We make finished toys for a large toy company that reopens the price every year. For next season it wants an infrared-controlled toy robot: a small humanoid that walks, turns, dances to stored songs and follows a hand waved before its chest. Children use it indoors on tables and hard floors. Its legs must be seen to step in turn. Head and arms are posed by hand and stay where they are put. For the shelf, it must also stand still with one leg kicked forward, toe up.

This is a cheap product. After safety, cost matters most, and both tooling and assembly time will be questioned at each price round. It will be grabbed by the head, swung by an arm and shoved by the feet, and nothing may come off.

The customer supplies the handset (38 kHz infrared) and the charging lead (5 V, 0.5 A, barrel plug 2.5 x 0.7 mm).

| Target or limit | Value |
|---|---|
| Yearly volume | 200,000 |
| Height, arms down | 300 mm at most |
| Mass | 420 g at most |
| Electrical rating | 3.7 V rechargeable, 1.8 W average in play |
| Play on one charge | 1 h |
| Speed on a smooth floor | 0.15 m/s at least |
| Trinket held in a raised hand | 10 g |
| Pull on head, hand or any trim, 10 s | 90 N |
| Twist on head or limbs | 0.45 N·m |
| Horizontal push on a foot | 25 N, no damage |

# The design

**Stepping without balancing**

The hard words in the brief are "walks" and "cheap". A robot that really lifts its feet has to stand on one of them. With the legs 57 mm apart and feet 44 mm wide, the body's middle lies about 6 mm outside the standing foot, so the trunk would have to sway at every step. That takes another drive, and turning takes more. I drop it. Each foot gets its own motor and two driven wheels under the sole, and all four wheels stay down. The feet roll, the legs follow, and running the feet at different speeds steers once the legs have swung as far as they go.

Now the legs must be told how to follow. A rigid leg from hip to sole is the simplest. But an 18 mm step on a 140 mm leg tilts the sole by 7.4°, and over a 40 mm wheelbase that lifts one axle 5 mm. So I split the leg: a 50 mm thigh, a shin 90 mm from knee to floor, and a link of the same 50 mm running 11 mm behind the thigh. The parallelogram keeps the sole level while the thigh swings 21° each way, which gives 50 x sin 21° = 18 mm.

Two free legs could both run ahead and drop the robot on its back. A rocker under the hips, with a ball at each end in a slot in each thigh, sends one leg back as the other advances. It needs no motor. It turns 15° each way, and the thighs turn 1.42 times as far.

The shelf pose needs two settings by hand. The link's upper anchor is a crank on a hip stub, and clicking that stub round by 30° tilts the whole shin toe-up. The rocker hangs on a cradle that clicks 15° forward and slants both thighs. With everything clicked home, the robot walks.

**Driving the feet**

With 20 mm tyres, 0.15 m/s is 143 rpm. A 130-size brushed motor runs at 10,500 rpm under load, so the ratio can be up to about 73. A pinion on a crown gear (10:28), two compound gears of 30 and 10 teeth, and idlers to 20-tooth wheel gears give 2.8 x 3 x 3 x 2 = 50.4. That is 208 rpm and 0.22 m/s. At 3 mN·m per ampere above 0.1 A and 55% efficiency, 0.3 A yields over 16 mN·m at the wheels, or 1.6 N a foot. Starting 348 g at 0.44 m/s² takes 0.15 N, so speed sets the ratio, not torque. The driver limits a stalled motor to 0.47 A. A foot's two tyres, with friction 0.7 under half the weight, slip at 0.7 x 1.7 N x 10 mm = 12 mN·m, so a blocked foot spins its wheels and spares its teeth.

I could hold the gear pins in the shin shells. Instead they sit in blind holes of a two-piece case, which can be run before it goes into a leg and is the same for left and right. The motor stands in the calf, and its weight helps there. I estimate the centre of gravity at 112 mm high and 18 mm ahead of the rear axles, so the robot rocks back at 9.81 x 18/112 = 1.6 m/s². The controller ramps the speed over 0.5 s, which is 0.44 m/s². Beyond that the heels, 0.7 mm off the floor, catch it.

**What a child's hands do to it**

A 25 N push on a foot is seven times the robot's weight, and the leg multiplies it. The push acts 80 mm below the knee, so the link carries 25 x 80/11 = 182 N, and the stub's lug presses its stop in the pelvis with about 230 N. The thigh passes 25 x 50/12, about 100 N, to a rocker ball. In the rocker's arm beside its hub that is 100 x 13.7/24 = 57 MPa. Acetal yields near 65, so the rocker, stubs and cradle are acetal, and the crank arm is 5.4 mm thick. The pelvis stops are ABS shelves, each braced by a web. The cradle's leaf spring lets go at about 0.27 N·m, so that the legs give when both are forced the same way.

Arms and neck should give before they break. The shoulder swing clicks on a notched wheel that holds 0.06 N·m. The arm, estimated at 27 g, with 10 g at 96 mm, asks for about 21 mN·m. The other joints of arms and neck are plain moulded journals with squeezed O-rings for friction. Plain plastic friction would cost less, but it would fade as the journals wear. The neck turns 30° each way, and a lug on its post then meets two stops, which also saves the wires inside it from being twisted off.

**Pieces and moulds**

At 200,000 a year every plastic piece is injection moulded, gears included. The body is pairs of ABS shells with walls near 1.8 mm. Most joint axes lie in a parting plane, where each shell carries half a bearing, or square to it, so the shells open in a straight pull. Only the neck post, hip stub and shoulder spindle need slides. Gears, wheels, shoulder spindles, knuckles, neck post, leaf springs and the pieces that guide the legs are acetal. The sensor windows are dark polycarbonate, which passes infrared, and the tyres are TPE stretched over a bead. Knuckles, upper arms, stubs, links and drives serve both sides. Forearms, hands, shoulder covers, thighs and shins are handed, because their shapes are, and that doubles those tools.

I buy the motors, cell, speaker, switch, infrared receiver, jack, connectors, steel pins, O-rings and screws. The cell follows from the rating: 500 mAh x 3.7 V = 1.85 Wh, against 1.8 W. It sits in the chest behind the sensor board. There, three black nozzles run out to the chest panel, so that no emitter shines straight into the gesture receiver. The main board, 39 mm square, is in the back with the speaker and charging jack. On the cord the motors are held off.

Two wires run to each motor through the waist, an open notch ahead of the hip, a 4 x 5.2 mm hole in the thigh, and the knee. Five finer ones go up the neck post, whose 7 mm bore passes their plugs. Every lead has a plug of its own kind except the two for the motors, which can be swapped, so the final test must include a turn.

**Building it**

Each drive is closed first. A leg is then built up from its inner shin: drive, inner thigh with stub, link, outer thigh, outer shin. The cradle, cross shaft, rocker and legs are laid into the pelvis back, the wires go into their notches, and the pelvis front closes it. Arms and head are made apart. Everything is laid into the torso back, the leads are plugged, and the chest goes on with four screws from behind. The same four open it for service. The leads of cell and sensor board are folded, so that the chest can stand 50 mm off while they are plugged in.

**Against the brief**

- Stepping in turn, turning, dancing and following a hand: to be tested. The model has the drives, speaker and sensors for them, but no control program.
- Customer's handset and lead: met on paper. The receiver is a 38 kHz type, the jack takes the 2.5 x 0.7 mm plug, and charging draws 0.3 of the 0.5 A.
- Height: met, 266 mm to the top of the crest with the arms down.
- Mass: to be weighed; 348 g is the estimate.
- Rating and play time: to be tested. 1.85 Wh at 1.8 W gives 1.03 h on paper, with nothing in hand for an ageing cell. It needs a larger one, and a holder to suit.
- Speed: met, 0.22 m/s with both feet at full speed. Stepping slows one foot in turn: one full step of 72 mm a second leaves 0.18 m/s.
- Trinket: met at the shoulder's click; the O-ring joints are to be tested.
- 90 N pull: to be tested. I estimate that in ABS, under a lasting load, the knuckle would start to yield at 76 to 86 N and the neck at 85 to 95 N, and I can't count on the ten seconds to save them. So both are moulded in acetal, which raises the lower figures to 76 x 65/45 = 110 N and 85 x 65/45 = 123 N, still to be proved by a pull test. I have yet to work out the trims' fastenings and the hand's wrist peg, which is still ABS. The O-rings of arms and neck may grip acetal less, so their hold must be tested too.
- Twist: to be tested. The neck lug sees 53 N and about 19 MPa, which acetal bears, but I have not worked out the ribs that it meets or the limbs' joints and stops, and must do so before release.
- 25 N push: not met on paper, and to be tested once strengthened. I estimate 59 MPa in the stub's crank, and up to 44 in the ABS of thigh hub and pelvis stops, where 45 is yield. At 30 N both would yield. With the thigh at full swing the link's lever is only 11 x cos 21° = 10.3 mm and its load 7% higher, which can take the thigh hub past yield even at 25 N. Hub and stops must be thickened.
- Standing still with one leg kicked: to be tested.
- Cost: not costed. The 47 screws are the obvious target at a price round.

One weakness can't be left to the user. The kicked pose is for standing only. If the robot is driven in it, the flat foot runs ahead of the dragging heel and it falls on its back, on a table perhaps over the edge and onto a child. Nothing senses the clicks, so switches at both hip stubs and the cradle must keep the motors off until all three are home. That costs three switches and their leads, for which room must still be found in the pelvis.

**A pull to prove, and a kick that topples**

The model that follows doesn't have these switches yet, so the brief's first demand, safety, is missed. The switches and the tests of pull, twist and push all hold up its release: no child gets this robot until head, limbs and trims bear their loads and it refuses to drive with a leg kicked.

design.py (build123d, millimetres) builds the pieces and their assembly, and ends with product, the parts list, where each made piece names the folder of its shop programs. Its other words: bodies: what moves as one, the first standing still; joins: how the copies of a body hold; joints: a tree, each at 0 in the pose drawn; stops: copies that meet at the end of a range; loops: pins that close a linkage; couples: gears, screws, belts and cables; rolls: how it runs on the floor; cables: drawn only; order: each copy with the way it comes from, and how far; show: about six seconds of the product at work; along: threaded on before the wire is fixed; bends: pressed aside as the other moves; yearly: how many are made in a year; spec: the ratings, loads, sizes and flows of such a product; drives: what moves each axis; tools: tool points with their payload. Part 1 of 4:

FILE: design.py
"""Walking and dancing toy robot. It faces -y; its right side is -x. Limb pieces are drawn for the right side."""

import functools
import math
from bisect import bisect
from itertools import accumulate

from build123d import *


# ---- Shells and fastenings
WALL = 1.8  # the shells' inside corners are left sharp
DRAFT, BOSS_DRAFT, PIN_DRAFT = 1, 0.8, 0.65
SHUT_DRAFT = 3  # at the openings of shins and gear case, where steel shuts on steel
INSIDE_R = 0.65  # half the wall of gear case and cell holder
PLAY = 0.2  # running play of moulded bearings
BOND = 0.06  # play of glued pegs and inlays
RING_BORE, STEM_RING_BORE, NECK_RING_BORE, CORD, SQUEEZE, GROOVE = 6, 7.5, 9.5, 1, 0.2, 1.3  # O-rings give the joints that are set by hand their friction
GROOVE_IN, GROOVE_OUT = SQUEEZE / 2, CORD - SQUEEZE / 2  # from the ring's bore
SPIGOT = 0.8  # how far a screw boss enters the other shell
BIG = dict(d=2.6, long=8, pilot=2.0, boss=5.2, well=5.5, tube=7.9, floor=1.6)  # bosses for 2.6 x 8 tapping screws
SMALL = dict(d=2.0, long=6, pilot=1.52, boss=4.0, well=4.4, tube=6.6, floor=1.3)  # bosses for 2 x 6 tapping screws
SEAM_PIN, SEAM_BOSS = (1.6, 2), 3.6  # pins along the seams keep the shells flush
FAR_PLAY, SLOTTED_FROM = 0.3, 30  # torso and shin halves locate at neck and knee; sockets further off allow for unequal shrinkage
GATE_FLAT, GATE_ROOM = 0.6, (2.2, 0.6)  # a flat on a flange, or a dimple (across, deep), keeps a gate's vestige clear of the next piece
BOARD_T, BOARD_CORNER, BOARD_HOLE = 1.2, 1.5, 2.2

NECK_TURN = -6
SWING, LIFT, TWIST, ELBOW, WRIST = (-20, 40), (32, 11), (-5, 0), (48, 45), (22, -12)
ROCKER_TURN = -7.5
CROUCH = 15  # the cradle's click, which slants both thighs forward; it walks with the cradle home, where both legs are always of one length
KICK = (0, 30)  # the hip stub's click, which tilts the whole shin

# ---- Skeleton and ranges
HEAD_Z = 239.5
SHOULDER_X, SHOULDER_Z, SHOULDER_TILT = 30, 201.5, 15
LIFT_OUT = 13.5  # from the torso's shoulder face to the knuckle's pivot
UPPER_ARM, FOREARM = 33, 31
LEG_X, HIP_Y = 28.5, -6
THIGH, SHIN = 50, 90  # hip to knee, knee to floor
HIP_RATIO = 1.42  # the thighs' swing for each degree of the rocker
HIP = (CROUCH + HIP_RATIO * ROCKER_TURN, CROUCH - HIP_RATIO * ROCKER_TURN)
HIP_Z = SHIN + THIGH * math.cos(math.radians(HIP[0]))
NECK_RANGE, LIFT_RANGE, ELBOW_RANGE, KICK_RANGE, ROCKER_RANGE = 30, 108, 60, 30, 15

# ---- Head, about the middle of the ears. Rows: x, half height, front, back
HEAD_ROWS = [(0, 22, 21, 22.5), (8, 20.8, 20.4, 21.5), (15, 17.6, 18.3, 18.5), (19.5, 14.4, 15.5, 15.2), (23, 12.8, 13.2, 13), (29, 11, 11.2, 11.2)]
EAR_X, EAR_D = 27.3, 15
EAR_FLANGE = [(8.8, 24.2), (8.8, 25.2), (EAR_D / 2, 25.3)]  # radius, x
CREST = [(-10.5, 13.5), (-6.5, 26, 1.5), (5, 26.3, 6), (13, 21.5, 3), (14.3, 11.5)]  # y, z
CREST_W = 9.6
CREST_WINDOW = [(-1.8, 21.7, 0.8), (1.8, 21.7, 0.8), (2.5, 24.5, 0.6), (-2.5, 24.5, 0.6)]
CREST_SEAT, CREST_FLANGE = 5.5, (-3, 3, 20.8, 24.55)  # the window's seat ahead of the seam, and its flange: x and z
PANE_T = 0.9  # the flanges that trap the small windows and the pupils
RECEIVER, RECEIVER_LENS, RECEIVER_LEGS, RECEIVER_Z = (6, 7, 3), 2, (2.54, 3, 0.6), 17.5  # behind the crest window: body, lens radius, the legs' pitch, length and place, its shelf
VENT, VENT_PITCH, VENTS = [(3, -7.6, 0.5), (12.4, -5, 0.5), (12.4, -3.8, 0.5), (3, -6.4, 0.5)], 2.4, 4  # the top one of the grooves in each side of the nape
FACE = [(0, 16.8), (9, 15.9), (16.3, 11), (19.2, 2), (16.3, -7.2), (9, -12), (0, -13.2)]  # half of the face plate's edge: x, z
PANEL_T, BEAD_W, BEAD_H = 1.5, 2.2, 0.6  # face plate and chest shield, and their raised rims
EYE_X, EYE_Z, EYE_D, PUPIL_D = 9.6, 2.3, 7.4, 4.4
EYE_FRONT = 22
MOUTH = [(-1, -10.2, 0.6), (1, -10.2, 0.6), (1.8, -8.6, 0.3), (-1.8, -8.6, 0.3)]
TEMPLE_X, TEMPLE, TEMPLE_SEAT = 23, (3.6, 12), 10.9  # the pads ahead of the ears, and the floor of their pockets
EYE_BOARD_Y, EYE_BOARD = 12.5, (-13.3, 13.3, -8.5, 11.2)  # its face ahead of the seam; x and z
EYE_SCREWS, EYE_PADS = [(0, 8), (0, -4.7)], [(-5.5, -6.3), (5.5, -6.3)]
HEAD_SCREWS, HEAD_PINS = [(-16.6, -4), (16.6, -4)], [(-11, 17.3), (11, 17.3), (-18, -12.9), (18, -12.9)]

# ---- Neck post
NECK_D, NECK_JOURNAL, NECK_BORE = 13.4, 11, 7  # the bore passes a 3-way ZH plug
NECK_FLANGE, NECK_LUG, NECK_RING_Z = 15.6, (4.4, 11), 211.5
NECK_Z = (207.4, 210.2, 213.8, 217.6, 222.3, 223.9)  # lower flange, journal, collar, square, upper flange

# ---- Torso. Rows: z, half width, front, back
WAIST_Z, WAIST_DIP, TORSO_TOP = 157.5, 13, 216
TORSO_ROWS = [(149, 26.5, 18.3, 16.3), (162, 28, 20, 17.8), (174, 32, 23.2, 20.3), (186, 35, 24.5, 21.5), (TORSO_TOP, 34, 23.4, 20.8)]
TORSO_CROWN = 15
COLLAR_Z, COLLAR_W = 213.4, 21.5  # the scoop round the neck
SHIELD = [(0, 209), (11, 208.6), (19.8, 204.5), (23.6, 194), (21.8, 180), (15.8, 165.5), (9, 157.8), (0, 156.3)]  # half of the shield's edge: x, z
NAVEL = [(-11, 172.3, 1.5), (11, 172.3, 1.5), (6, 160.6, 3), (-6, 160.6, 3)]  # the sunk field round the lower window
RIB_LINE = [(18, 163.2), (36, 170), (36, 171.2), (18, 164.4)]  # the groove along each flank
BACK_PAD, BACK_PAD_H = [(-11, 156), (11, 156), (8.4, 176, 1), (-8.4, 176, 1)], 1.2  # raised on the small of the back
BUTTON_Z, BUTTON_D, BUTTON_FRONT, BUTTON_TRAVEL = 198.5, 10.6, 25.6, 0.25
WINDOW_Z, WINDOW_PITCH, WINDOW_D, WINDOW_FRONT = 180.8, 10.2, 7.8, 26.2
WINDOW_EYE, WINDOW_BORE, WINDOW_LIP = 4.8, 5.8, 1  # inside the baffle's nozzles
PORT_Z, PORT_D, PORT_FRONT = 166, 4.8, 22.4  # the small lower window
PAD_Y, FLANGE_T = 17.8, 1.2  # the seats of windows and button
BUTTON_BACK = PAD_Y - FLANGE_T - 0.4  # its flange stands clear of the seat, so that no tolerance holds the switch down
SENSOR_BOARD_Y, SENSOR_BOARD = 11, (-16, 16, 162, 203)
SHIELD_SCREWS, SHIELD_PEGS = [(-12.3, 199.3), (12.3, 199.3)], [(-10, 167.5), (10, 167.5)]
PEG_D, SHIELD_PEG_Y = 2.6, 16
TORSO_SCREWS = [(-16, 207), (16, 207), (-21, 165.5), (21, 165.5)]
TORSO_PINS = [(-30.3, 176), (30.3, 176), (-19, 213.8), (19, 213.8)]
CELL, CELL_Y, CELL_Z = (42, 25, 5), 7.3, 182.5  # 502540 pouch cell with its protection board
HOLDER_SCREWS, HOLDER_Y = [(-25, CELL_Z), (25, CELL_Z)], 2.2
MAIN_BOARD_Y, MAIN_BOARD, MAIN_CLIP = 9.4, (-19.5, 19.5, 163.2, 202.2), (6, 8.3)  # its face behind the seam; its lower corners clear the screws
MAIN_SCREWS = {(-16.3, 199): 90, (16.3, 173.5): -60, (-16.3, 181): -63, (-6, 173.2): 170}  # two flank the jack; each with the way that its post's web runs
MAIN_REST = (17.8, 22, 200.6, 201.8)  # a rib under the fourth corner
SPEAKER_D, SPEAKER_Z, SPEAKER_Y, SPEAKER_T, SPEAKER_TAGS = 28, 188.5, 17.3, 4.5, (11.5, 3.5)
GRILLE = [(-6, 6), (-3, 8.5), (0, 9.5), (3, 8.5), (6, 6)]  # slots: height, half length
JACK_AT, JACK_D, JACK_L = (-13, 174.5), 6, 8  # for a 2.5 x 0.7 barrel plug
SHELF_T = 1.6  # the torso's lip
SWITCH, SWITCH_H = (6, 3.5), 5  # 6 x 6 tact switch: side, body height; height with plunger

# ---- Leads
WIRE_D, WIRE_BEND = 1, 3.4  # 26 AWG
FINE_D, FINE_BEND = 0.8, 2.7  # 28 AWG
ZH, PH, PICO = (1.5, 3.5, 4.5, 5.6, 3), (2, 4.5, 6, 8, 4), (1.25, 3.2, 4.2, 5.7, 3)  # JST and Molex PicoBlade sockets: pitch, depth, height, height with plug, length beyond the end pins
SOCKETS = {"right motor": (-10.2, 180.5, 0), "left motor": (12.5, 180.5, 0), "eyes": (-4.4, 199.3, 0), "remote": (2, 199.3, 0), "speaker": (-16, 188.5, 90), "cell": (14.4, 198.8, 0), "sensor": (3.6, 173.5, 0)}  # x, z, turn
RIBBON_NETS = ["IR_LOW", "IR_IN", "BUTTON", "GND", "RECEIVER", "IR_RIGHT", "IR_LEFT"]
RIBBON_AT, CELL_LEAD = (10, 164.3), 7  # where the ribbon meets the sensor board, and the leads the cell
RIBBON_FOLD, CELL_FOLD = 193, -9.5  # z and x of their loops, which let the chest stand 50 mm off while they are plugged in
TERMINAL = (2.2, 7.3, 2)  # the motor's tabs: from its middle plane, from its axis, length

# ---- Pelvis. Rows: z, half width, front, back, fullness
BELT_ROWS = [(146, 10, 15.5, 13.5, 2.6), (150.6, 28, 20.6, 18, 2.6), (152, 29.3, 21.2, 18.7, 2.6), (155, 29.5, 21.2, 18.7, 2.6), (161, 27, 19.6, 16.8, 2.6)]
PELVIS_X = 12.6
PELVIS_SIDE = [(-20, 158), (-19.5, 131, 10), (-9, 121.6, 12), (0, 121.3), (9, 121.6, 12), (17.5, 134, 12), (17.5, 158)]  # y, z
BUCKLE = [(-11, 149.5), (11, 149.5), (10, 137, 2), (6.5, 132, 2), (-6.5, 132, 2), (-10, 137, 2)]
SEAT_PLATE = [(-11.6, 149.5), (11.6, 149.5), (11, 143.5), (8.6, 142), (7.5, 138, 1), (-7.5, 138, 1), (-8.6, 142), (-11, 143.5)]  # raised on the back
WAIST_NECK, WAIST_TONGUE = (15, 9.5), 3  # half width and depth; what the torso's lip slides under
PELVIS_SCREW, PELVIS_PINS = (0, 149.5), [(-26.8, 153.8), (26.8, 153.8)]
WIRE_Z, WIRE_GAP, WIRE_NOTCH = 132.5, 2, 5.7  # an open notch that the motor wires are laid in, ahead of the hip

# ---- Detents of shoulders and hips
DETENT_D, DETENT_W, NOTCH = 14, 3.6, (1, 0.6)
SHOULDER_CLICKS, HIP_CLICKS = 18, 12
LEAF, LEAF_NOSE, LEAF_PRELOAD = (20.5, 4, 1.0), 1.3, 0.3  # 0.1 of the preload takes up the bearings' play; 5 N on a 50 degree flank holds 0.06 N m
LEAF_GAP = LEAF_NOSE - NOTCH[1] - LEAF_PRELOAD  # from a wheel's rim to its leaf's face
LEAF_OUT = DETENT_D / 2 + LEAF_GAP
HIP_LEAF_LEAN = 180 / HIP_CLICKS  # it lifts the leaf's foot clear of the rocker
SPINDLE_D, SPINDLE_BORE, SPINDLE_WHEEL, SPINDLE_END = 8, 3, -4, 3.8  # the wheel's middle and the outer end, from the shoulder face
SPINDLE_TAIL, SHOULDER_RIB = 7, (-8.5, -7)  # the inner journal, and the faces of the rib that it runs in

STUB_D, STUB_HUB, STUB_NOSE = 9, 8, 4.6  # its journals in the pelvis and in the thigh's two halves
STUB_START, STUB_WHEEL, STUB_LUG, STOP_T = 6.45, 8.4, (5, 10), 2.4
STOP_EDGE = 4  # the upper stop's free edge, ahead of the hip
STUB_LAND = 2.8  # the straight ends of its drafted bore, which bear on the cross shaft
CRANK, CRANK_X, CRANK_PIN, LINK_PIN = 11, (12.9, 18.3), (8, 6.4), 5  # the pin's shank tapers
CRANK_FLOOR = 3  # the pin's core reaches into the arm and leaves this much
CROSS_SHAFT, HIP_SCREW_L, SCREW_FLANGE = (5, 45), 6, (6, 0.6)
CRADLE_HUB, CRADLE_T, CRADLE_TAIL, CRADLE_POST = 8.6, 3.6, 16, (5, 3.2)
CRADLE_EDGES = (5.55, -6.2)  # above the hip: the tail's top when it is home, and its underside when it is clicked
CRADLE_LEAF = (LEAF[0], 7, LEAF[2])  # it lets the thighs go at 0.27 N m
ROCKER_Y, ROCKER_DROP = 3, 12  # behind and below the hip, with the cradle home
ROCKER_ARM, ROCKER_T, ROCKER_BALL, ROCKER_HUB = 18, 3.2, 5.4, (8.6, 3, -3.1)  # the hub: across, top and tip
ROCKER_BAR = [(0, 3.8), (12.6, 2.9), (15.6, 2), (ROCKER_ARM, 2)]  # x, half width
BALL_SLOT = (2.9, -14.1, -11.6)  # in the thigh: y, and the two ends of the ball's travel
ROCKER_TRACK = 124.1  # the rib that the hub's tip slides over
CHANNEL = [(-3, 124.6), (-10.4, 126.6), (-11.3, 127.6), (-11.3, 130.3)]  # in the pelvis's flanks, ahead of the seam: y, z
LINK_T, LINK_EYE = 4, 8.6
LINK_EDGES = [(2.6, -8, 20), (-1.8, -THIGH / 2, 40)], [(-2.6, -7, 12), (-8.6, -THIGH / 2, 30)]  # rear and front, down to the middle

# ---- Shoulder cover, about its axis: radius, distance from the torso
COVER = [(13.2, 0.1), (13.7, 3.5, 8), (14.8, 13, 30), (15, 24.8, 4), (9, 27.3, 10), (0, 27.9)]
COVER_FIELD = [(-4.5, 20), (-4.5, -9.3, 4), (-21.5, -9.3, 8), (-21.5, 20)]  # sunk within the rim
COVER_PLATE = (-19, -8, -6, 6, 3)  # stands in that field, round the screw
COVER_PINS = [(-12, 12.5), (-5, -11.7)]
SLOT_W = 9.6  # the arm's slot
KNUCKLE_D, KNUCKLE_T, PIVOT_D = 18, 9, RING_BORE + SQUEEZE
STEM_D, STEM_FLANGE, STEM_RING = 8.5, 11.7, 1.2  # the journals of arm twist and wrist, and how deep their rings lie

# ---- Arm. Rows: z, front, rear, half width, fullness
UPPER_TOP, UPPER_HEM = -15.8, 6  # below the knuckle's pivot, above the elbow
UPPER_ROWS = [(-35, -9, 9, 9.2, 3.2), (-17.4, -10.1, 10.1, 10.3, 3.2), (-16.4, -9.7, 9.7, 9.9, 3.2), (-15, -8, 8, 8.2, 3.2)]
UPPER_SCREW = (0, -22.5)
UPPER_PINS, FOREARM_PINS, HAND_PINS = [(-7.8, -21), (7.8, -21)], [(-8.7, -13), (8.7, -13)], [(-8.7, -2.8), (8.7, -2.8)]
FOREARM_ROWS = [(-27, -10, 10, 9.9, 2.6), (-20, -10.5, 10.5, 10.4, 2.6), (-10, -11, 11, 10.6, 2.7), (0, -9.8, 9.8, 9.4, 3), (9, -9, 9, 8.8, 3.2)]
FOREARM_TOP = [(-20, -7.2), (-5, -4.4), (4, 5.9), (20, 5.9), (20, 20), (-20, 20)]
CUFF_ROWS = [(-32, -8.2, 8.2, 8.2, 2.6), (-28.3, -11.6, 11.6, 11.4, 2.6), (-25, -11.4, 11.4, 11.2, 2.6), (-22.5, -9.2, 9.2, 9, 2.6)]
FOREARM_SCREW = (0, -23.2)
ELBOW_D, ELBOW_X, TONGUE_W = 12.6, 9.9, 8
OVAL_Z, OVAL_L, OVAL_W, OVAL_H, OVAL_X = -15, 13, 9, 2.2, 9.8
OVAL_SKIRT, OVAL_PEG = 0.9, 4
HAND_W = 22.6
WRIST_GAP = 0.55  # the cuff's gates lie in it
PALM = [(9.3, -WRIST_GAP), (-9.3, -WRIST_GAP, 1.8), (-11.6, -9, 14), (-10.6, -16.6), (-3, -17), (-1.5, -10.6, 2), (9.3, -8.6, 1.8)]  # x, z
FINGERS = [(-9.8, -14), (-9.4, -21, 6), (-4.8, -27.8, 3), (10.4, -32.4, 1.2), (10.4, -28.8, 1.2), (-0.6, -24, 2), (-3.6, -19, 3), (-3.6, -14)]
FINGER_ROOM = [(9, -2), (-7.7, -2.3), (-9.6, -9, 12), (-6.8, -20.6, 4), (-3.3, -25.2, 1.5), (9, -27.4)]
THUMB = [(3.4, -7.2), (8.6, -14.5, 3), (6.6, -23.5, 1.7), (11.2, -25, 1.7), (15.8, -14.5, 3), (9, -6.2)]
THUMB_Y = (-10.2, -2.2)
FINGER_CREASE, FINGER_KNUCKLE, THUMB_CREASES, CREASE_W = (-4.7, -26.4), (-26.9, 3.4), (-11, -18.5), 0.9  # x and z; z and size; z
HAND_SCREW = (0, -5)

# ---- Thigh, about the hip. Rows: z, front, rear, half width, fullness
THIGH_ROWS = [(-56, -19, 9, 14.3, (4.6, 3.6)), (-42, -18.4, 10.3, 14.3, (4.2, 3.4)), (-28, -16, 13, 14.1, 3.2), (-12, -12.8, 15.5, 13.5, 2.7), (9.4, -10.2, 16, 13, 2.5)]
THIGH_DOME, THIGH_HEM = 12, 5
TRIM = [(-5.2, 5.2, 4.5), (5.6, 5.2, 4.5), (6.2, -18, 8), (11.5, -28, 3.2), (4, -32.5, 3.2), (0.5, -27.5, 1.5), (-6.5, -29.5, 3.2), (-11.5, -22.5, 3.2), (-4.4, -16.5, 6)]  # y, z
TRIM_T, TRIM_HOLE = 2.8, 6.4  # the hole is the way to the hip screw
TRIM_PEG_X, TRIM_PEGS = 8.5, [(2.5, -9.2), (5, -25)]  # solvent welded, like the whole face
THIGH_SCREWS, THIGH_PINS = [(-2, -15.5), (-5.5, -24.3)], [(-10.6, -12), (-15.4, -36)]  # the screws lie under the trim
THIGH_WIRE = (-5.6, -1.6, -11.6, -6.4)  # passes the 4.5 x 3.4 plug
HOLLOW = [(0, -40), (4.6, -40), (2.8, -27), (0, -27)]  # half of the notch behind the knee, where the link shows: x, z
KNEE_D, KNEE_X, KNEE_RING, KNEE_PIN = 18.6, 15.4, 14.8, 7.2
KNEE_W, KNEE_COVER, KNEE_HUB = 16, 16, 5.6  # the thigh's tongue: width, radius in front and behind

# ---- Shin and foot, about the knee
SHIN_TOP = -5
SHIN_ROWS = [(-68, -12, 26, 17, 2.5), (-54, -11, 29, 17.4, (2.4, 2.9)), (-40, -11, 30.5, 17.3, (2.4, 2.9)), (-27, -13, 26.5, 16.3, 2.7), (-14, -16.6, 18, 14.9, (3.5, 3)), (-2, -19.2, 12.5, 14.4, (4.6, 3.6))]
SOLE = 2  # the tyres stand this far proud
HEEL_CLEAR, HEEL_W = 0.7, 16  # the heel drops behind the rear tyre, and catches the robot when it rocks back
FOOT_ROWS = [(1 - SHIN, -34.5, 36.5, 17.6, (2.8, 4.5)), (5 - SHIN, -38.3, 39.5, 20.8, (2.8, 4.5)), (18 - SHIN, -36.8, 38.2, 20.3, (2.8, 4.5)), (36 - SHIN, -29, 32.5, 17.3, (2.8, 4.5))]
INSTEP_ROWS = [(-44, -110, 25 - SHIN, 44, 2), (-28, -110, 29.5 - SHIN, 44, 2), (-10, -110, 32 - SHIN, 44, 2), (15, -110, 31.5 - SHIN, 44, 2), (44, -110, 30.5 - SHIN, 44, 2)]  # y, z, z
BUMPER = 1.4  # toe cap and heel band stand proud
TOE_CAP = [(-46, -SHIN), (-46, 17.4 - SHIN), (-9, 19.5 - SHIN, 20), (9, -SHIN)]
HEEL_BAND = [(46, -SHIN), (46, 16.5 - SHIN), (27, 16.5 - SHIN, 4), (21, -SHIN)]
ANKLE, ANKLE_D, ANKLE_X, ANKLE_RING = (22, -57.5), 21.5, 23, 16.8
FOOT_RING, FOOT_RING_D = (-6, 10 - SHIN), 8
CALF_FIELDS = [[(2, -25, 2), (10, -22.5, 3), (19, -29, 3), (13, -36.5, 3), (3, -35, 2)], [(0, -43.5, 1.5), (11, -41, 3), (20, -39.5, 1), (12, -48.5, 4), (1, -50, 1.5)]]  # sunk on the outer side
LUG = [(4.4, -14), (4.4, 1.8), (16.5, 6.6, 2), (19, -4, 12), (15, -16)]  # behind the knee, for the link
SHIN_SCREWS = [(-6.3, 41 - SHIN), (-32.4, 13 - SHIN), (32.3, 22 - SHIN)]
SHIN_PINS = [(-12.8, -19), (25.8, -31), (-20, -61.4), (36.7, -80)]

# ---- Wheel drive, by y and height over the floor
TYRE_D, TYRE_W, TYRE_GROOVES = 20, 15, 20
RIM_D, RIM_W, RIM_BEAD = 16, 16, (1.2, 0.5)  # a bead round the rim keeps the tyre in the middle: half width, height
WHEELS = [(-18, TYRE_D / 2), (22, TYRE_D / 2)]
MODULE, SHIFT, BACKLASH, MESH_PLAY = 0.5, 0.3, 0.08, 0.05
PINION_Z, CROWN_Z, GEAR_Z, WHEEL_Z = 10, 28, 30, 20  # teeth
GEAR_W, PINION_W, MOTOR_PINION_W, GEAR_PIN, AXLE = 2.4, 4.1, 4.5, (1.5, 12), (2, 28)
LAST_GEAR, MIDDLE_WAY, CROWN_WAY, MOTOR_WAY = (2, 17.5), 70, 40, 102  # each shaft's direction from the one before
WHEEL_GATE, THRUST_D = 2.9, 3.4  # the gate's dimple from the wheel's axis, and the pad in the case that the wheel's gear runs against
MIDDLE_X, LAST_X, IDLER_X = -3, -7, -11
MOTOR, MOTOR_BOSS, MOTOR_FACE, MOTOR_SHAFT = (20.1, 15.1, 25), 6.15, 14.1, (2, 9.5)  # 130 can; its face from the crown's axis
MOTOR_EDGE, MOTOR_GRIP = 1, 16  # the drawn can's radius at its face, and how far back the case's walls hold it
CASE_X, CASE_BULGE, CASE_WALL, CASE_PEG = 9.6, 12.9, 1.3, (4.4, 14.9)
CASE = [(-22.5, 4.6, 2.4), (26.5, 4.6, 2.4), (26.5, 16, 3), (21.8, 26, 1), (25.6, 40, 4), (25, 45, 3), (21.5, 50, 1), (18, 65.2, 2.4), (13.9, 65.9, 1), (11.4, 75.1, 2.4), (-2.3, 72.2, 2.4), (-0.8, 62.8, 1), (-4.3, 60.5, 2.4),
        (0.5, 37, 1), (-4.3, 30.5, 3), (-5, 27.2, 1), (-14, 27.2, 5), (-22.5, 15, 3)]
GEAR_BAY = [*CASE[-5:], *CASE[:6], (21.8, 49.5, 2.4), (-1.1, 44.6, 2.4)]  # the part of it below the motor's face
BULGE = [(-21.9, 5.2, 2.4), (25.9, 5.2, 2.4), (25.9, 15.7, 3), (19.5, 27, 5), (-13.8, 27, 5), (-21.9, 14.8, 3)]
CASE_SCREWS = [(-4.4, 8), (8.4, 8), (22, 41.8)]


# ======================================================================== Features

X, Y, Z = Vector(1, 0, 0), Vector(0, 1, 0), Vector(0, 0, 1)
FRONT, SIDE, TOP = Plane.XZ, Plane.YZ, Plane.XY  # their normals point forward, to the robot's left, and up
FAR = 45


def tan(degrees):
    return math.tan(math.radians(degrees))


def polar(r, degrees, at=(0, 0)):
    return at[0] + r * math.cos(math.radians(degrees)), at[1] + r * math.sin(math.radians(degrees))


def bearing(a, b):
    return math.degrees(math.atan2(b[1] - a[1], b[0] - a[0]))


def rect(u0, u1, v0, v1, *radius):
    return [(u0, v0, *radius), (u1, v0, *radius), (u1, v1, *radius), (u0, v1, *radius)]


def flipped(points):
    return [(-p[0], *p[1:]) for p in points]


def outline(points, grow=0.0):
    """A closed wire through corners (u, v) or (u, v, radius), grown outward."""
    corners = [Vector(*p[:2]) for p in points]
    ring = list(zip(corners[-1:] + corners[:-1], corners, corners[1:] + corners[:1]))
    turn = math.copysign(1, sum(b.X * c.Y - c.X * b.Y for _, b, c in ring))
    bends = []
    for (a, b, c), point in zip(ring, points):
        come, go = (b - a).normalized(), (c - b).normalized()
        tip = b + (come + go).cross(Z) * (turn * grow / (1 + come.dot(go)))
        r = max(point[2] + math.copysign(1, come.cross(go).Z * turn) * grow, 0.15) if len(point) > 2 else 0
        half = math.acos(come.dot(go)) / 2
        bends.append((tip - come * r * math.tan(half), tip + (go - come).normalized() * (r / math.cos(half) - r), tip + go * r * math.tan(half)))
    edges = []
    for bend, following in zip(bends, bends[1:] + bends[:1]):
        edges += [Edge.make_three_point_arc(*bend)] if (bend[0] - bend[2]).length > 1e-6 else []
        edges.append(Edge.make_line(bend[2], following[0]))
    return Wire(edges)


def oval(points, grow=0.0):
    """A smooth closed wire, symmetric about u = 0, through one half's points from top to bottom, grown outward."""
    ring = [Vector(*p) for p in points + flipped(points[-2:0:-1])]
    grown = [b + Z.cross((c - b).normalized() + (b - a).normalized()).normalized() * grow for a, b, c in zip(ring[-1:] + ring[:-1], ring, ring[1:] + ring[:1])]
    steps = [0, *accumulate((b - a).length for a, b in zip(ring, ring[1:] + ring[:1]))]
    return Wire([Edge.make_spline(grown, periodic=True, parameters=steps)])


def tiers(plane, points, levels, shape=outline):
    """An outline carried along the plane's normal through levels of (height, growth)."""
    return Solid.make_loft([plane.offset(h) * shape(points, grow) for h, grow in levels], ruled=True)


def slab(plane, points, start, end, draft=DRAFT, grow=0.0, shape=outline):
    """An outline extruded from start to end; it narrows by the draft, or widens if that is negative."""
    return tiers(plane, points, [(start, grow), (end, grow - abs(end - start) * tan(draft))], shape)


def eased(body, toward, radius):
    """Rounds the edge of the face that lies furthest in a direction."""
    return body.fillet(radius, body.faces().sort_by(Axis((0, 0, 0), toward))[-1].edges())


def turned(plane, at, profile, grow=0.0):
    """A profile of (radius, height) revolved about the plane's normal through a point."""
    return plane * Solid.revolve(Plane.XZ * Face(outline(profile, grow)), 360, Axis.Z).rotate(Axis.Z, 37).translate((*at, 0))


def peg(plane, at, d, start, end, draft=0.0):
    """A round from start to end, d across at its start; it narrows by the draft, or widens if that is negative."""
    return turned(plane, at, [(0, start), (d / 2, start), (d / 2 - abs(end - start) * tan(draft), end), (0, end)])


def ring(plane, at, d, width, start, end):
    """A raised ring with sloping flanks."""
    return turned(plane, at, [(d / 2 - width - 0.4, start), (d / 2 + 0.4, start), (d / 2 - 0.1, end), (d / 2 - width + 0.1, end)])


def section(row, axes, lean, base):
    """Half an outline across a shell: from lo to hi along the parting, high out of it; fullness 2 is an ellipse, 4 nearly square."""
    at, lo, hi, high, n_lo, n_hi = row
    middle, half, lean = (lo + hi) / 2, (hi - lo) / 2, min(lean * high, 0.3 * (hi - lo))
    fine = []
    for k in range(201):
        c, s, n = math.cos(k * math.pi / 200), math.sin(k * math.pi / 200) * (k < 200), n_hi if k < 100 else n_lo
        fine.append((middle + (half - lean * s ** (2 / n)) * math.copysign(abs(c) ** (2 / n), c), base + (high - base) * s ** (2 / n)))
    run = [0, *accumulate(math.dist(a, b) for a, b in zip(fine, fine[1:]))]
    spots = [(bisect(run, s := run[-1] * k / 16) - 1, s) for k in range(1, 16)]
    flat = [fine[0], *([p + (q - p) * (s - run[i]) / (run[i + 1] - run[i]) for p, q in zip(fine[i], fine[i + 1])] for i, s in spots), fine[-1]]
    points = [axes[0] * at + axes[1] * u + axes[2] * v for u, v in flat]
    ways = [(axes[2] * way * high - axes[1] * lean).normalized() * (run[-1] / 16) for way in (1, -1)]
    return Wire([Edge.make_spline(points, ways, parameters=list(range(17)), scale=False), Edge.make_line(points[-1], points[0])])


def rounded(row, depth, dome):
    """Rows that close a shell's end over depth, as a dome or as a barrel."""
    at, lo, hi, high, *fullness = row
    middle = (lo + hi) / 2
    shares = (1, 0.99, 0.97, 0.93, 0.87, 0.8, 0.7, 0.6, 0.5, 0.4, 0.3, 0.2, 0.12)
    return [(at - depth * (1 - math.sqrt(1 - f * f)), middle + (lo - middle) * f**dome, middle + (hi - middle) * f**dome, high * f, *fullness) for f in shares]


def even(rows, count):
    """Rows at even steps, on curves that pass through the given ones without overshooting."""
    steps = [math.hypot(b[0] - a[0], max(abs(v - u) for u, v in zip(a[1:4], b[1:4]))) for a, b in zip(rows, rows[1:])]
    rates = [[(v - u) / h for u, v in zip(a, b)] for a, b, h in zip(rows, rows[1:], steps)]
    slopes = [rates[0], *([2 * p * q / (p + q) if p * q > 0 else 0 for p, q in zip(a, b)] for a, b in zip(rates, rates[1:])), rates[-1]]
    out = []
    for i in range(count):
        s, k = i * sum(steps) / (count - 1), 0
        while k < len(steps) - 1 and s > steps[k]:
            s, k = s - steps[k], k + 1
        t, h = s / steps[k], steps[k]
        out.append([(1 + 2 * t) * (1 - t) ** 2 * a + t * (1 - t) ** 2 * h * p + t * t * (3 - 2 * t) * b + t * t * (t - 1) * h * q for a, b, p, q in zip(rows[k], rows[k + 1], slopes[k], slopes[k + 1])])
    return out


def half(rows, axes, grow=0.0, past=0.0, end=None, count=0):
    """One half of a sculpted body through rows (place, lo, hi, high, fullness) along axes[0]; axes[2] points out of the parting.
    grow offsets its surface; a room reaches past the parting; end = (depth, dome) rounds the last row off; without a count of sections the rows are creases."""
    rows = [(*r[:4], *(r[4] if isinstance(r[4], tuple) else (r[4], r[4]))) for r in rows]
    near = lambda rows, k: (rows[max(k - 1, 0)], rows[min(k + 1, len(rows) - 1)])
    steep = lambda a, b, i: math.hypot(1, (b[i] - a[i]) / (b[0] - a[0]))
    rows = [(r[0], *(r[i] + way * grow * steep(*near(rows, k), i) for i, way in ((1, -1), (2, 1), (3, 1))), *r[4:]) for k, r in enumerate(rows)]
    if end:
        rows = rows[:-1] + rounded((rows[-1][0] + grow, *rows[-1][1:]), end[0] + grow, end[1])
    rows = even(rows, count) if count else rows
    return Solid.make_loft([section(r, axes, tan(1.5) * min(steep(*near(rows, k), 2), 4), -past) for k, r in enumerate(rows)], ruled=not count)


def common(a, *others):
    """What lies within all of the bodies."""
    for other in others:
        a = Compound(list(a.intersect(other)))
    return a


def cut(*bodies):
    add(bodies, mode=Mode.SUBTRACT)


def hollow(room, *standing):
    """Cores the piece out, leaving the bosses and ribs that stand in the room."""
    cut(room.cut(*standing) if standing else room)


def tube(plane, at, d, bore, start, end, draft=BOSS_DRAFT):
    """A cored boss that thickens from its free end at start."""
    long = abs(end - start)
    return turned(plane, at, [(bore / 2, start), (d / 2, start), (d / 2 + long * tan(draft), end), (bore / 2 - long * tan(PIN_DRAFT), end)])


def rib(plane, points, start, end):
    """A rib that thickens from its free edge at start."""
    return slab(plane, points, start, end, -BOSS_DRAFT)


def post(plane, at, size, side, level=0.0):
    """The boss that a screw bites into, from its free end at level out to the shell on that side."""
    return tube(plane, at, size["boss"], size["pilot"], level, side * FAR)


def tied(plane, at, size, side, toward, level=0.0, web=2.4):
    """A post with a web to the wall that lies toward an angle."""
    corners = [polar(across, toward + 90, polar(along, toward, at)) for along, across in rect(1.2, 9, -web / 2, web / 2)]
    return post(plane, at, size, side, level).fuse(rib(plane, corners, level + 0.6 * side, 25 * side))


def sleeve(plane, at, size, side, level=0.0):
    """The column that a screw's head sits in."""
    return peg(plane, at, size["tube"], level, side * FAR, -BOSS_DRAFT)


def spigots(plane, places, size, side, level=0.0):
    """Lengthens the posts into the other shell, and clears their pilot holes."""
    add([peg(plane, at, size["boss"] - 0.1, level - side * SPIGOT, level + side * 0.5, -DRAFT) for at in places])
    cut(*[peg(plane, at, size["pilot"] + 0.08, level - side * 2, level + side * (size["long"] - size["floor"]), PIN_DRAFT) for at in places])


def wells(plane, places, size, side, level=0.0, socket=0.0):
    """Sinks the screws' heads from outside, over a floor and a socket for the post."""
    r, hole, seat = (socket or size["boss"]) / 2 + 0.03, size["d"] / 2 + 0.15, SPIGOT + size["floor"]
    profile = [(0, -0.5), (r, -0.5), (r, SPIGOT), (hole, SPIGOT), (hole, seat), (size["well"] / 2, seat), (size["well"] / 2 + 30 * tan(BOSS_DRAFT), seat + 30), (0, seat + 30)]
    cut(*[turned(plane, at, [(r, level + side * h) for r, h in profile]) for at in places])


def seam_bosses(plane, places, side):
    """They thicken the wall for the seam's pins and sockets."""
    return [peg(plane, at, SEAM_BOSS, 0, side * FAR, -BOSS_DRAFT) for at in places]


def seam_socket(plane, at, side, datum):
    """Far from the datum that locates the shells, it is a slot that points there."""
    d, deep = SEAM_PIN[0] + 0.1, side * (SEAM_PIN[1] + 0.4)
    if not datum or math.dist(at, datum) < SLOTTED_FROM:
        return peg(plane, at, d, -side, deep)
    with BuildSketch(plane.offset(-side), mode=Mode.PRIVATE) as slot:
        with Locations(at):
            SlotOverall(d + FAR_PLAY, d, bearing(at, datum))
    return Solid.extrude(slot.sketch.face(), plane.z_dir * (deep + side))


def seam_pins(plane, places, side, pins, datum=None):
    """Pins with a lead-in on one shell of a pair, sockets in the other."""
    r, long = SEAM_PIN[0] / 2, SEAM_PIN[1]
    if pins:
        add([turned(plane, at, [(0, side * 0.5), (r, side * 0.5), (r, side * (0.4 - long)), (r - 0.3, -side * long), (0, -side * long)]) for at in places])
    else:
        cut(*[seam_socket(plane, at, side, datum) for at in places])


def cups(places, level):
    """Holes in a front shell for a panel's bosses, over a floor that the board's screws clamp."""
    r, hole, floor = SMALL["boss"] / 2 + 0.08, SMALL["d"] / 2 + 0.15, level + SMALL["floor"]
    cut(*[turned(FRONT, at, [(0, level - 1), (hole, level - 1), (hole, floor), (r, floor), (r + 20 * tan(BOSS_DRAFT), floor + 20), (0, floor + 20)]) for at in places])


def pivot(plane, at, tip, root):
    """A drafted pin for a joint that is set by hand, at full size in the middle of its eye."""
    way = math.copysign(1, root)
    r = lambda level: PIVOT_D / 2 + way * level * tan(PIN_DRAFT)
    return turned(plane, at, [(0, tip), (r(tip) - 0.3, tip), (r(tip + way * 0.4), tip + way * 0.4), (r(root), root), (0, root)])


def stud(plane, at, tip, root, fit=BOND):
    """A drafted locating peg, thinner by the fit; with none or less, and longer, its hole."""
    way = math.copysign(1, root - tip)
    r = lambda level: (PEG_D - fit) / 2 + abs(level - tip) * tan(BOSS_DRAFT)
    lead = [(0, tip), (r(tip) - 0.3, tip), (r(tip), tip + way * 0.4)] if fit > 0 else [(0, tip - 2 * way), (r(tip) - 2 * tan(BOSS_DRAFT), tip - 2 * way)]
    return turned(plane, at, [*lead, (r(root), root), (0, root)])


def gate_flat(radius):
    """Flattens a round flange toward +y."""
    split(bisect_by=FRONT.offset(GATE_FLAT - radius))


def gate_dimple(plane, at, face, way):
    across, deep = GATE_ROOM
    cut(peg(plane, at, across, face, face + way * deep, 10))


def diamond(plane, across, start, end):
    """A square shank that stands on its corners in the parting."""
    return slab(plane, [(*polar(across / 2 + 0.2, 90 * k), 0.5) for k in range(4)], start, end, 0)


def mirrored(piece):
    with BuildPart() as left:
        add(piece)
        mirror(about=Plane.YZ, mode=Mode.REPLACE)
    return left.part


# ======================================================================== Skins
# side is 1 for a front half or a right limb's inner half, -1 for the other. A negative grow gives the room inside.


def reach(grow):
    """Rooms run 1 past the parting."""
    return 1.0 if grow <= -1 else 0.0


def across(points, side, grow=0.0, draft=DRAFT):
    """A cut from the parting to the front or back, which opens toward its side."""
    return slab(FRONT, points, -2 * side, 30 * side, -draft, -grow - 2 * tan(draft))


def sideways(points, side, grow=0.0):
    """A cut across a limb, which opens toward its side."""
    return slab(SIDE, points, -2 * side, 30 * side, -DRAFT, -grow - 2 * tan(DRAFT))


@functools.cache
def head_skin(side, grow=0.0):
    rows = [(x, -high, high, front if side > 0 else back, 2.1) for x, high, front, back in flipped(HEAD_ROWS[:0:-1]) + HEAD_ROWS]
    return half(rows, (X, Z, -Y * side), grow, reach(grow), count=25)


def head_body(side, grow=0.0):
    end = [(0, EAR_X + 0.7), (9.9, EAR_X - 0.4), (15, EAR_X - 4.5), (15, 33), (0, 33)]
    return head_skin(side, grow).cut(*[turned(SIDE, (0, 0), [(r, s * (x + grow)) for r, x in end]) for s in (-1, 1)])


def crest(side, grow=0.0):
    w = CREST_W / 2 + grow
    wedge = slab(FRONT, [(-w - 2.2, 10), (w + 2.2, 10), (w - 0.6, 28), (-w + 0.6, 28)], -side * reach(grow), side * 16, 2)
    return common(slab(SIDE, CREST, -8, 8, 0, grow), wedge, across(rect(-20, 20, 0, 26.2 + 2 * grow), side, grow, -1.5))


@functools.cache
def torso_skin(side, grow=0.0):
    rows = [(z, -w, w, front if side > 0 else back, 2.4 if side > 0 else 2.7) for z, w, front, back in TORSO_ROWS]
    return half(rows, (Z, X, -Y * side), grow, reach(grow), end=(TORSO_CROWN, 0.12), count=24)


def shoulder_plane(s):
    """The torso's shoulder face on the side of x = s; its normal is the swing axis, and its own x points to the back."""
    out, up = polar(1, SHOULDER_TILT)
    return Plane((s * SHOULDER_X, 0, SHOULDER_Z), Y, (s * out, 0, up))


def torso_body(side, grow=0.0):
    shoulders = [turned(shoulder_plane(s), (0, 0), [(0, grow + 0.3), (24, grow - 1.5), (24, 15), (0, 15)]) for s in (-1, 1)]
    w = COLLAR_W / 2
    collar = across([(-w - 5, 221), (-w, COLLAR_Z, 3), (w, COLLAR_Z, 3), (w + 5, 221)], side, grow, 7)
    return torso_skin(side, grow).cut(*shoulders, collar)


def waist(side, up, level=WAIST_Z):
    """All that lies above (up = 1) or below the waist seam, which dips toward the front."""
    fall = tan(WAIST_DIP if side > 0 else DRAFT)
    return slab(SIDE, [(side * 2, level + 2 * fall), (-side * 30, level - 30 * fall), (-side * 30, level + up * 20), (side * 2, level + up * 20)], -FAR, FAR, 0)


def crotch(side, grow=0.0):
    block = tiers(SIDE, PELVIS_SIDE, [(-14, grow - 3.4), (-9, grow - 0.5), (9, grow - 0.5), (14, grow - 3.4)])
    return common(block, slab(FRONT, rect(-PELVIS_X, PELVIS_X, 115, 160), -side * reach(grow), 25 * side, grow=grow))


def pelvis_body(side, grow=0.0):
    rows = [(z, -w, w, front if side > 0 else back, n) for z, w, front, back, n in BELT_ROWS]
    belt = half(rows, (Z, X, -Y * side), grow, reach(grow)).fuse(crotch(side, grow)).cut(waist(side, 1, WAIST_Z + grow))
    return belt.fuse(slab(FRONT, rect(-WAIST_NECK[0], WAIST_NECK[0], 151, WAIST_Z + 2 * SHELF_T + 0.5 - 3 * grow), -side * reach(grow), side * (WAIST_NECK[1] + grow), grow=grow))


def cover_body(side, grow=0.0, past=0.0):
    """About the shoulder face, with the axis along -x; its lower outer corner is round, so that the arm passes."""
    whole = flipped(COVER[-2::-1]) + COVER
    barrel = Solid.revolve(common(Face(outline(whole, grow)), Face(outline(rect(0, 20, -5, 35)))).face(), 360, Axis.Y).rotate(Axis.Y, -90 * side).rotate(Axis.Z, 90)
    r = -UPPER_TOP - 0.3
    return common(barrel, slab(FRONT, [(5, 20), (5, -r), (-LIFT_OUT - r, -r, r), (-LIFT_OUT - r, 20)], -side * past, 20 * side, 3, grow), slab(FRONT, rect(-40, -0.45, -25, 25), -side * 2, 20 * side, grow=grow))


def limb(rows, side, grow=0.0, **how):
    return half(rows, (Z, Y, X * side), grow, reach(grow), **how)


def upper_arm_body(side, grow=0.0):
    ends = [sideways(rect(-20, 20, UPPER_TOP, 0), side, grow), sideways(rect(-20, 20, -45, UPPER_HEM - UPPER_ARM), side, grow)]
    return limb(UPPER_ROWS[:2] if grow else UPPER_ROWS, side, grow).cut(*ends, peg(SIDE, (0, -UPPER_ARM), ELBOW_D + 0.3 - 2 * grow, -2 * side, 15 * side, -DRAFT))


def forearm_body(side, grow=0.0):
    body = limb(FOREARM_ROWS, side, grow, count=8)
    body = body.fuse(limb(CUFF_ROWS, side)) if grow == 0 else body
    return body.cut(sideways(FOREARM_TOP, side, grow), sideways(rect(-20, 20, -40, -FOREARM if grow == 0 else -FOREARM + 2.8), side, grow))


@functools.cache
def thigh_skin(side, grow=0.0):
    return limb(THIGH_ROWS, side, grow, end=(THIGH_DOME, 1), count=24)


def thigh_body(side, grow=0.0):
    hem = sideways([(-30, THIGH_HEM - THIGH), (3, THIGH_HEM - THIGH), (20, 27 - THIGH), (20, -70), (-30, -70)], side, grow)
    return thigh_skin(side, grow).cut(hem, peg(SIDE, (0, -THIGH), KNEE_D + 0.5 - 2 * grow, -2 * side, 20 * side, -DRAFT))


def sector(r, start, end, at=(0, 0)):
    """Corners that carry an arc of radius r from one angle to another."""
    step = (end - start) / 2
    return [polar(r, start, at), *[(*polar(r / math.cos(math.radians(step / 2)), start + step * k, at), r - 1.5) for k in (0.5, 1.5)], polar(r, end, at)]


@functools.cache
def shin_skin(side, grow=0.0):
    return limb(SHIN_ROWS, side, grow, count=14)


def foot_body(side, grow=0.0):
    # the instep meets the flanks in a crease
    return common(limb(FOOT_ROWS, side, grow), half(INSTEP_ROWS, (Y, Z, X * side), grow, 2, count=8))


def shin_body(side, grow=0.0):
    base, r, x = -side * reach(grow), ANKLE_D / 2 + grow, ANKLE_X + grow
    calf = shin_skin(side, grow).cut(sideways(rect(-30, 30, SHIN_TOP, 10), side, grow))
    ankle = turned(SIDE, ANKLE, [(0, base), (r + 0.6, base), (r, side * (x - 3)), (r - 1.6, side * x), (0, side * x)])
    return calf.fuse(foot_body(side, grow), ankle, slab(SIDE, LUG, base, side * (KNEE_W / 2 + 0.7 + grow), 2, grow))


def bevel(z):
    """The heel is bevelled where it stands on the floor when the leg is kicked: its y at a height."""
    return (HIP_Z - THIGH * math.cos(math.radians(HIP[1]))) / math.sin(math.radians(KICK_RANGE)) + z / tan(KICK_RANGE)


def under_sole(side, grow=0.0):
    sole = SOLE - SHIN
    heel = bevel(sole)
    return sideways([(-60, -110), (60, -110), (60, sole + (60 - heel) * tan(KICK_RANGE)), (heel, sole), (-60, sole)], side, grow)


# ======================================================================== Head


def panel(skin, edge, level, bosses):
    """A curved plate with a raised rim that lies on a front shell, with bosses behind."""
    add(common(skin(1, PANEL_T + BEAD_H), slab(FRONT, edge, level - 8, level + 14, DRAFT, 0, oval)))
    cut(slab(FRONT, edge, level - 8, level + 14, -5, -BEAD_W - 8 * tan(5), oval).cut(skin(1, PANEL_T)))
    hollow(skin(1, 0.08), *bosses)


def head_shell(side, *standing):
    ear_seats = [turned(SIDE, (0, 0), [(0, s * (EAR_FLANGE[0][1] - 1.0)), (14, s * (EAR_FLANGE[0][1] - 1.9)), (14, s * 30), (0, s * 30)]) for s in (-1, 1)]
    low, high = (z - HEAD_Z for z in NECK_Z[3:5])
    neck_seat = turned(TOP, (0, 0), [(0, low - 2), (16, low - 2), (16, high + 0.6), (2, high - 0.25), (0, high - 0.25)])
    add([head_body(side), crest(side)])
    hollow(head_body(side, -WALL).fuse(crest(side, -1.3)), *ear_seats, neck_seat, *seam_bosses(FRONT, HEAD_PINS, side), *standing)
    seam_pins(FRONT, HEAD_PINS, side, side > 0)
    ear = [(0, 22), (6, 22), (6, EAR_FLANGE[0][1] - 0.25), (EAR_FLANGE[0][0] + 0.1, EAR_FLANGE[0][1] - 0.05), *[(r + 0.1, x + 0.05) for r, x in EAR_FLANGE[1:]], (EAR_D / 2 + 0.1, 30), (0, 30)]
    cut(*[turned(SIDE, (0, 0), [(r, s * x) for r, x in ear]) for s in (-1, 1)])
    cut(diamond(TOP, NECK_D - 0.3, low - 2, high + 1))
    cut(turned(TOP, (0, 0), [(2, low - 3), (12, low - 3), (12, low + 0.7), (2, low + 0.05)]))

def temple(s, grow=0.0, start=TEMPLE_SEAT):
    (wide, high), x = TEMPLE, s * TEMPLE_X
    return slab(FRONT, rect(x - wide / 2, x + wide / 2, -high / 2, high / 2, 1.6), start, 18, -DRAFT, grow)


def make_temple_pad():
    """Drawn for the left; turned over, it serves the right."""
    with BuildPart() as pad:
        add(common(temple(1, -BOND / 2), head_skin(1, 0.7)))
    return pad.part


def make_crest_window():
    """It goes in from behind, up to its flange."""
    with BuildPart() as pane:
        add(common(slab(FRONT, CREST_WINDOW, CREST_SEAT, 12, DRAFT, -BOND / 2), slab(SIDE, CREST, -8, 8, 0, 0.1)))
        add(slab(FRONT, rect(*CREST_FLANGE, 0.6), CREST_SEAT - PANE_T, CREST_SEAT, 0))
    return pane.part


RECEIVER_BACK = CREST_SEAT - PANE_T - RECEIVER_LENS - RECEIVER[2] - 0.05  # its lens keeps the window on its seat


def make_head_front():
    eyes = [(s * EYE_X, EYE_Z) for s in (-1, 1)]
    shelf = rib(FRONT, rect(-RECEIVER[0] / 2, RECEIVER[0] / 2, RECEIVER_Z - 1.3, RECEIVER_Z - 0.04), RECEIVER_BACK + 2 * RECEIVER_LEGS[2], 25)
    window_seat = slab(FRONT, rect(-6, 6, CREST_FLANGE[2] - 0.4, 28), CREST_SEAT, 12, -DRAFT)
    with BuildPart() as head:
        head_shell(1, shelf, window_seat, *[temple(s, 1.2, TEMPLE_SEAT - 1.3) for s in (-1, 1)], *[post(FRONT, at, BIG, 1) for at in HEAD_SCREWS], *[sleeve(FRONT, at, SMALL, 1, EYE_BOARD_Y) for at in EYE_SCREWS],
                   *[peg(FRONT, at, EYE_D + 3, EYE_BOARD_Y + FLANGE_T, FAR, -DRAFT) for at in eyes])
        spigots(FRONT, HEAD_SCREWS, BIG, 1)
        cups(EYE_SCREWS, EYE_BOARD_Y)
        cut(*[peg(FRONT, at, EYE_D + 0.3, EYE_BOARD_Y, 25, BOSS_DRAFT) for at in eyes], slab(FRONT, MOUTH, 15, 25, -DRAFT), slab(FRONT, CREST_WINDOW, CREST_SEAT, 12))
        cut(temple(-1), temple(1))
        for s in (-1, 1):
            gate_dimple(FRONT, (s * TEMPLE_X, 0), TEMPLE_SEAT, -1)
    return head.part


def make_head_back():
    vents = [[(s * (x - 0.7 * k * (x > VENT[0][0])), z - k * VENT_PITCH, r) for x, z, r in VENT] for s in (-1, 1) for k in range(VENTS)]
    with BuildPart() as head:
        head_shell(-1, rib(FRONT, rect(-0.6, 0.6, RECEIVER_Z + 2, 28), RECEIVER_BACK - 0.05, -25), *[sleeve(FRONT, at, BIG, -1) for at in HEAD_SCREWS])
        wells(FRONT, HEAD_SCREWS, BIG, -1)
        cut(*[slab(FRONT, vent, -10, -24, -DRAFT, -0.1).cut(head_skin(-1, -0.5)) for vent in vents])
    return head.part


def make_face_plate():
    with BuildPart() as plate:
        panel(head_skin, FACE, 16, [post(FRONT, at, SMALL, 1, EYE_BOARD_Y + SMALL["floor"]) for at in EYE_SCREWS])
        cut(*[peg(FRONT, (s * EYE_X, EYE_Z), EYE_D + 0.1, 17, 25, -2) for s in (-1, 1)], slab(FRONT, MOUTH, 15, 25, -DRAFT))
    return plate.part


def revolved(profile):
    """Revolves (radius, z) corners about z."""
    revolve(Plane.XZ * Face(outline(profile)), Axis.Z)


def make_ear_cap():
    with BuildPart() as cap:
        r, (flange, inside) = EAR_D / 2, EAR_FLANGE[0]
        revolved([(0, EAR_X - 1), (r - 1.6, EAR_X - 1.4), (r - 1.5, inside - 0.15), *EAR_FLANGE, (r, EAR_X - 0.1, 0.6), (r / 2, EAR_X + 0.5, 20), (0, EAR_X + 0.55)])
        gate_flat(flange)
    return cap.part


def lens(d, bore, flange):
    """Corners round the open end of a flanged cup."""
    return [(bore / 2, 0), (flange / 2, 0), (flange / 2, FLANGE_T), (d / 2 + 0.08, FLANGE_T)]


PUPIL_SEAT = EYE_FRONT - 1.1


def make_eye_lens():
    high, seat, bore = EYE_FRONT - EYE_BOARD_Y, PUPIL_SEAT - EYE_BOARD_Y, PUPIL_D + 1.1
    with BuildPart() as eye:
        revolved([(PUPIL_D / 2, seat), (bore / 2 - 0.1, seat), *lens(EYE_D, bore, EYE_D + 2.2), (EYE_D / 2 - 0.05, high - 0.1, 0.5), (PUPIL_D / 2, high + 0.3)])
    return eye.part


def make_pupil():
    """An opaque plug that masks the lamp, so that only the iris glows. It goes in from behind, up to its flange."""
    with BuildPart() as pupil:
        r = (PUPIL_D - BOND) / 2
        revolved([(0, -PANE_T), (r + 0.43, -PANE_T), (r + 0.43, 0), (r, 0), (r, 1.4), (r / 2, 1.65, 4), (0, 1.7)])
    return pupil.part


def make_neck_post():
    foot, journal, collar, square, flange, top = NECK_Z
    bore, r, root = NECK_BORE / 2, NECK_JOURNAL / 2, NECK_RING_BORE / 2 + GROOVE_IN
    groove = [(r, NECK_RING_Z - GROOVE / 2 - 0.06), (root, NECK_RING_Z - GROOVE / 2), (root, NECK_RING_Z + GROOVE / 2), (r, NECK_RING_Z + GROOVE / 2 + 0.06)]
    with BuildPart() as neck:
        revolved([(bore + 0.1, foot), (NECK_FLANGE / 2, foot), (NECK_FLANGE / 2, journal - 0.15), (r, journal), *groove, (r, collar - 0.3), (NECK_D / 2, collar - 0.2), (NECK_D / 2, square + 0.1), (bore, square + 0.35)])
        add(diamond(TOP, NECK_D - 0.4, square, flange + 0.5))
        revolved([(bore, flange + 0.05), (NECK_D / 2 + 0.6, flange + 0.25), (NECK_D / 2 + 0.6, top), (bore, top)])
        add(slab(TOP, rect(-NECK_LUG[0] / 2, NECK_LUG[0] / 2, NECK_JOURNAL / 2 + 1, NECK_LUG[1]), foot, journal - 0.4, 0))  # meets the stops
        cut(peg(TOP, (0, 0), NECK_BORE + 0.5, foot - 1, top + 1, BOSS_DRAFT))
    return neck.part


def board_edge(edge, clip=None):
    """Round corners, with the lower two clipped if need be."""
    u0, u1, v0, v1 = edge
    lower = [(u0, v0 + clip[1]), (u0 + clip[0], v0), (u1 - clip[0], v0), (u1, v0 + clip[1])] if clip else [(u0, v0), (u1, v0)]
    return [(*at, BOARD_CORNER) for at in (*lower, (u1, v1), (u0, v1))]


def bare_board(edge, holes, clip=None):
    """Centred on its outline"""
    u, v = middle(edge)
    with BuildPart() as board:
        with BuildSketch():
            add(Face(outline([(a - u, b - v, r) for a, b, r in board_edge(edge, clip)])))
            with Locations([(a - u, b - v) for a, b in holes]):
                Circle(BOARD_HOLE / 2, mode=Mode.SUBTRACT)
        extrude(amount=BOARD_T, dir=Z)
    return board.part


def make_eye_board():
    return bare_board(EYE_BOARD, EYE_SCREWS)


# ======================================================================== Torso

WINDOWS = [(k * WINDOW_PITCH, WINDOW_Z) for k in (-1, 0, 1)]


def leaf_seats(plane, leaf=LEAF, out=LEAF_OUT, more=2.4):
    """Two stepped ribs in a back shell that a detent leaf lies on; the plane faces forward, from the middle of the wheel."""
    long, wide, thick = leaf
    pocket = slab(plane, rect(-wide / 2 - 0.08, wide / 2 + 0.08, -long / 2 - 0.1, long / 2 + 0.1), -out - thick, 0, 0)
    return [rib(plane, rect(-wide / 2 - 1.1, wide / 2 + more, s * (long / 2 - 1.2), s * (long / 2 + 1.3)), 1 - out, -30).cut(pocket) for s in (-1, 1)]


def shoulder_leaf_plane(s):
    axis = shoulder_plane(s)
    return Plane(axis.offset(SPINDLE_WHEEL - 0.75).origin, axis.z_dir, -Y)


def shoulder_rib(s, side):
    """Half of a spindle's inner bearing; it bends over to the screw's boss, and each braces the other."""
    axis, (inner, outer) = shoulder_plane(s), SHOULDER_RIB
    corners = [(inner, -6), (outer, -6), (outer, 5.6), (outer - 3.3, 8.4), (inner - 2.8, 7.2), (inner, 4.9)]  # along the axis, and up from it
    return rib(Plane(axis.origin, axis.z_dir, -Y), [(along, s * up) for along, up in corners], 0, 26 * side)


def torso_shell(side, *standing):
    foot, journal = NECK_Z[:2]
    lip = slab(FRONT, rect(-40, 40, WAIST_Z + 0.2, WAIST_Z + 0.1 + SHELF_T), -2 * side, 26 * side, -PIN_DRAFT, -0.25)
    neck_seat = rib(FRONT, rect(-NECK_FLANGE / 2, NECK_FLANGE / 2, journal + 0.17, 218), -2 * side, 26 * side)
    add(torso_body(side))
    hollow(torso_body(side, -WALL), lip, neck_seat, shoulder_rib(-1, side), shoulder_rib(1, side), *seam_bosses(FRONT, TORSO_PINS, side), *standing)
    seam_pins(FRONT, TORSO_PINS, side, side > 0, (0, COLLAR_Z))
    cut(waist(side, -1, WAIST_Z + 0.05))
    cut(slab(FRONT, rect(-WAIST_NECK[0], WAIST_NECK[0], WAIST_Z - 3, WAIST_Z + 3), -side, side * (WAIST_NECK[1] + 0.05), grow=0.1))
    cut(peg(TOP, (0, 0), NECK_RING_BORE + 2 * GROOVE_OUT, foot, 220), *[peg(shoulder_plane(s), (0, 0), SPINDLE_D + PLAY, -2.1, 2) for s in (-1, 1)])
    cut(*[peg(shoulder_plane(s), (0, 0), SPINDLE_TAIL + PLAY, SHOULDER_RIB[0] - 0.5, SHOULDER_RIB[1] + 0.5) for s in (-1, 1)])


def make_torso_front():
    holes = [*[(at, WINDOW_D) for at in WINDOWS], ((0, PORT_Z), PORT_D), ((0, BUTTON_Z), BUTTON_D + PLAY)]
    with BuildPart() as torso:
        torso_shell(1, *[post(FRONT, at, BIG, 1) for at in TORSO_SCREWS[:2]], *[tied(FRONT, at, BIG, 1, 180 * (at[0] < 0), web=1.1) for at in TORSO_SCREWS[2:]],
                    *[tied(FRONT, at, SMALL, 1, 180 * (at[0] < 0), HOLDER_Y, 1.1) for at in HOLDER_SCREWS],
                    *[sleeve(FRONT, at, SMALL, 1, SENSOR_BOARD_Y) for at in SHIELD_SCREWS], *[peg(FRONT, at, PEG_D + 2.6, SHIELD_PEG_Y - 1, FAR, -DRAFT) for at in SHIELD_PEGS],
                    *[peg(FRONT, at, d + 3, PAD_Y, FAR, -DRAFT) for at, d in holes])
        spigots(FRONT, TORSO_SCREWS, BIG, 1)
        cups(SHIELD_SCREWS, SENSOR_BOARD_Y)
        cut(*[peg(FRONT, at, d + 0.3, PAD_Y - 1, 27, BOSS_DRAFT) for at, d in holes], *[stud(FRONT, at, SHIELD_PEG_Y, 27, 0) for at in SHIELD_PEGS])
        cut(*[slab(FRONT, line, 1.5, 25, -2).cut(torso_skin(1, -0.4)) for line in (RIB_LINE, flipped(RIB_LINE))])
    return torso.part
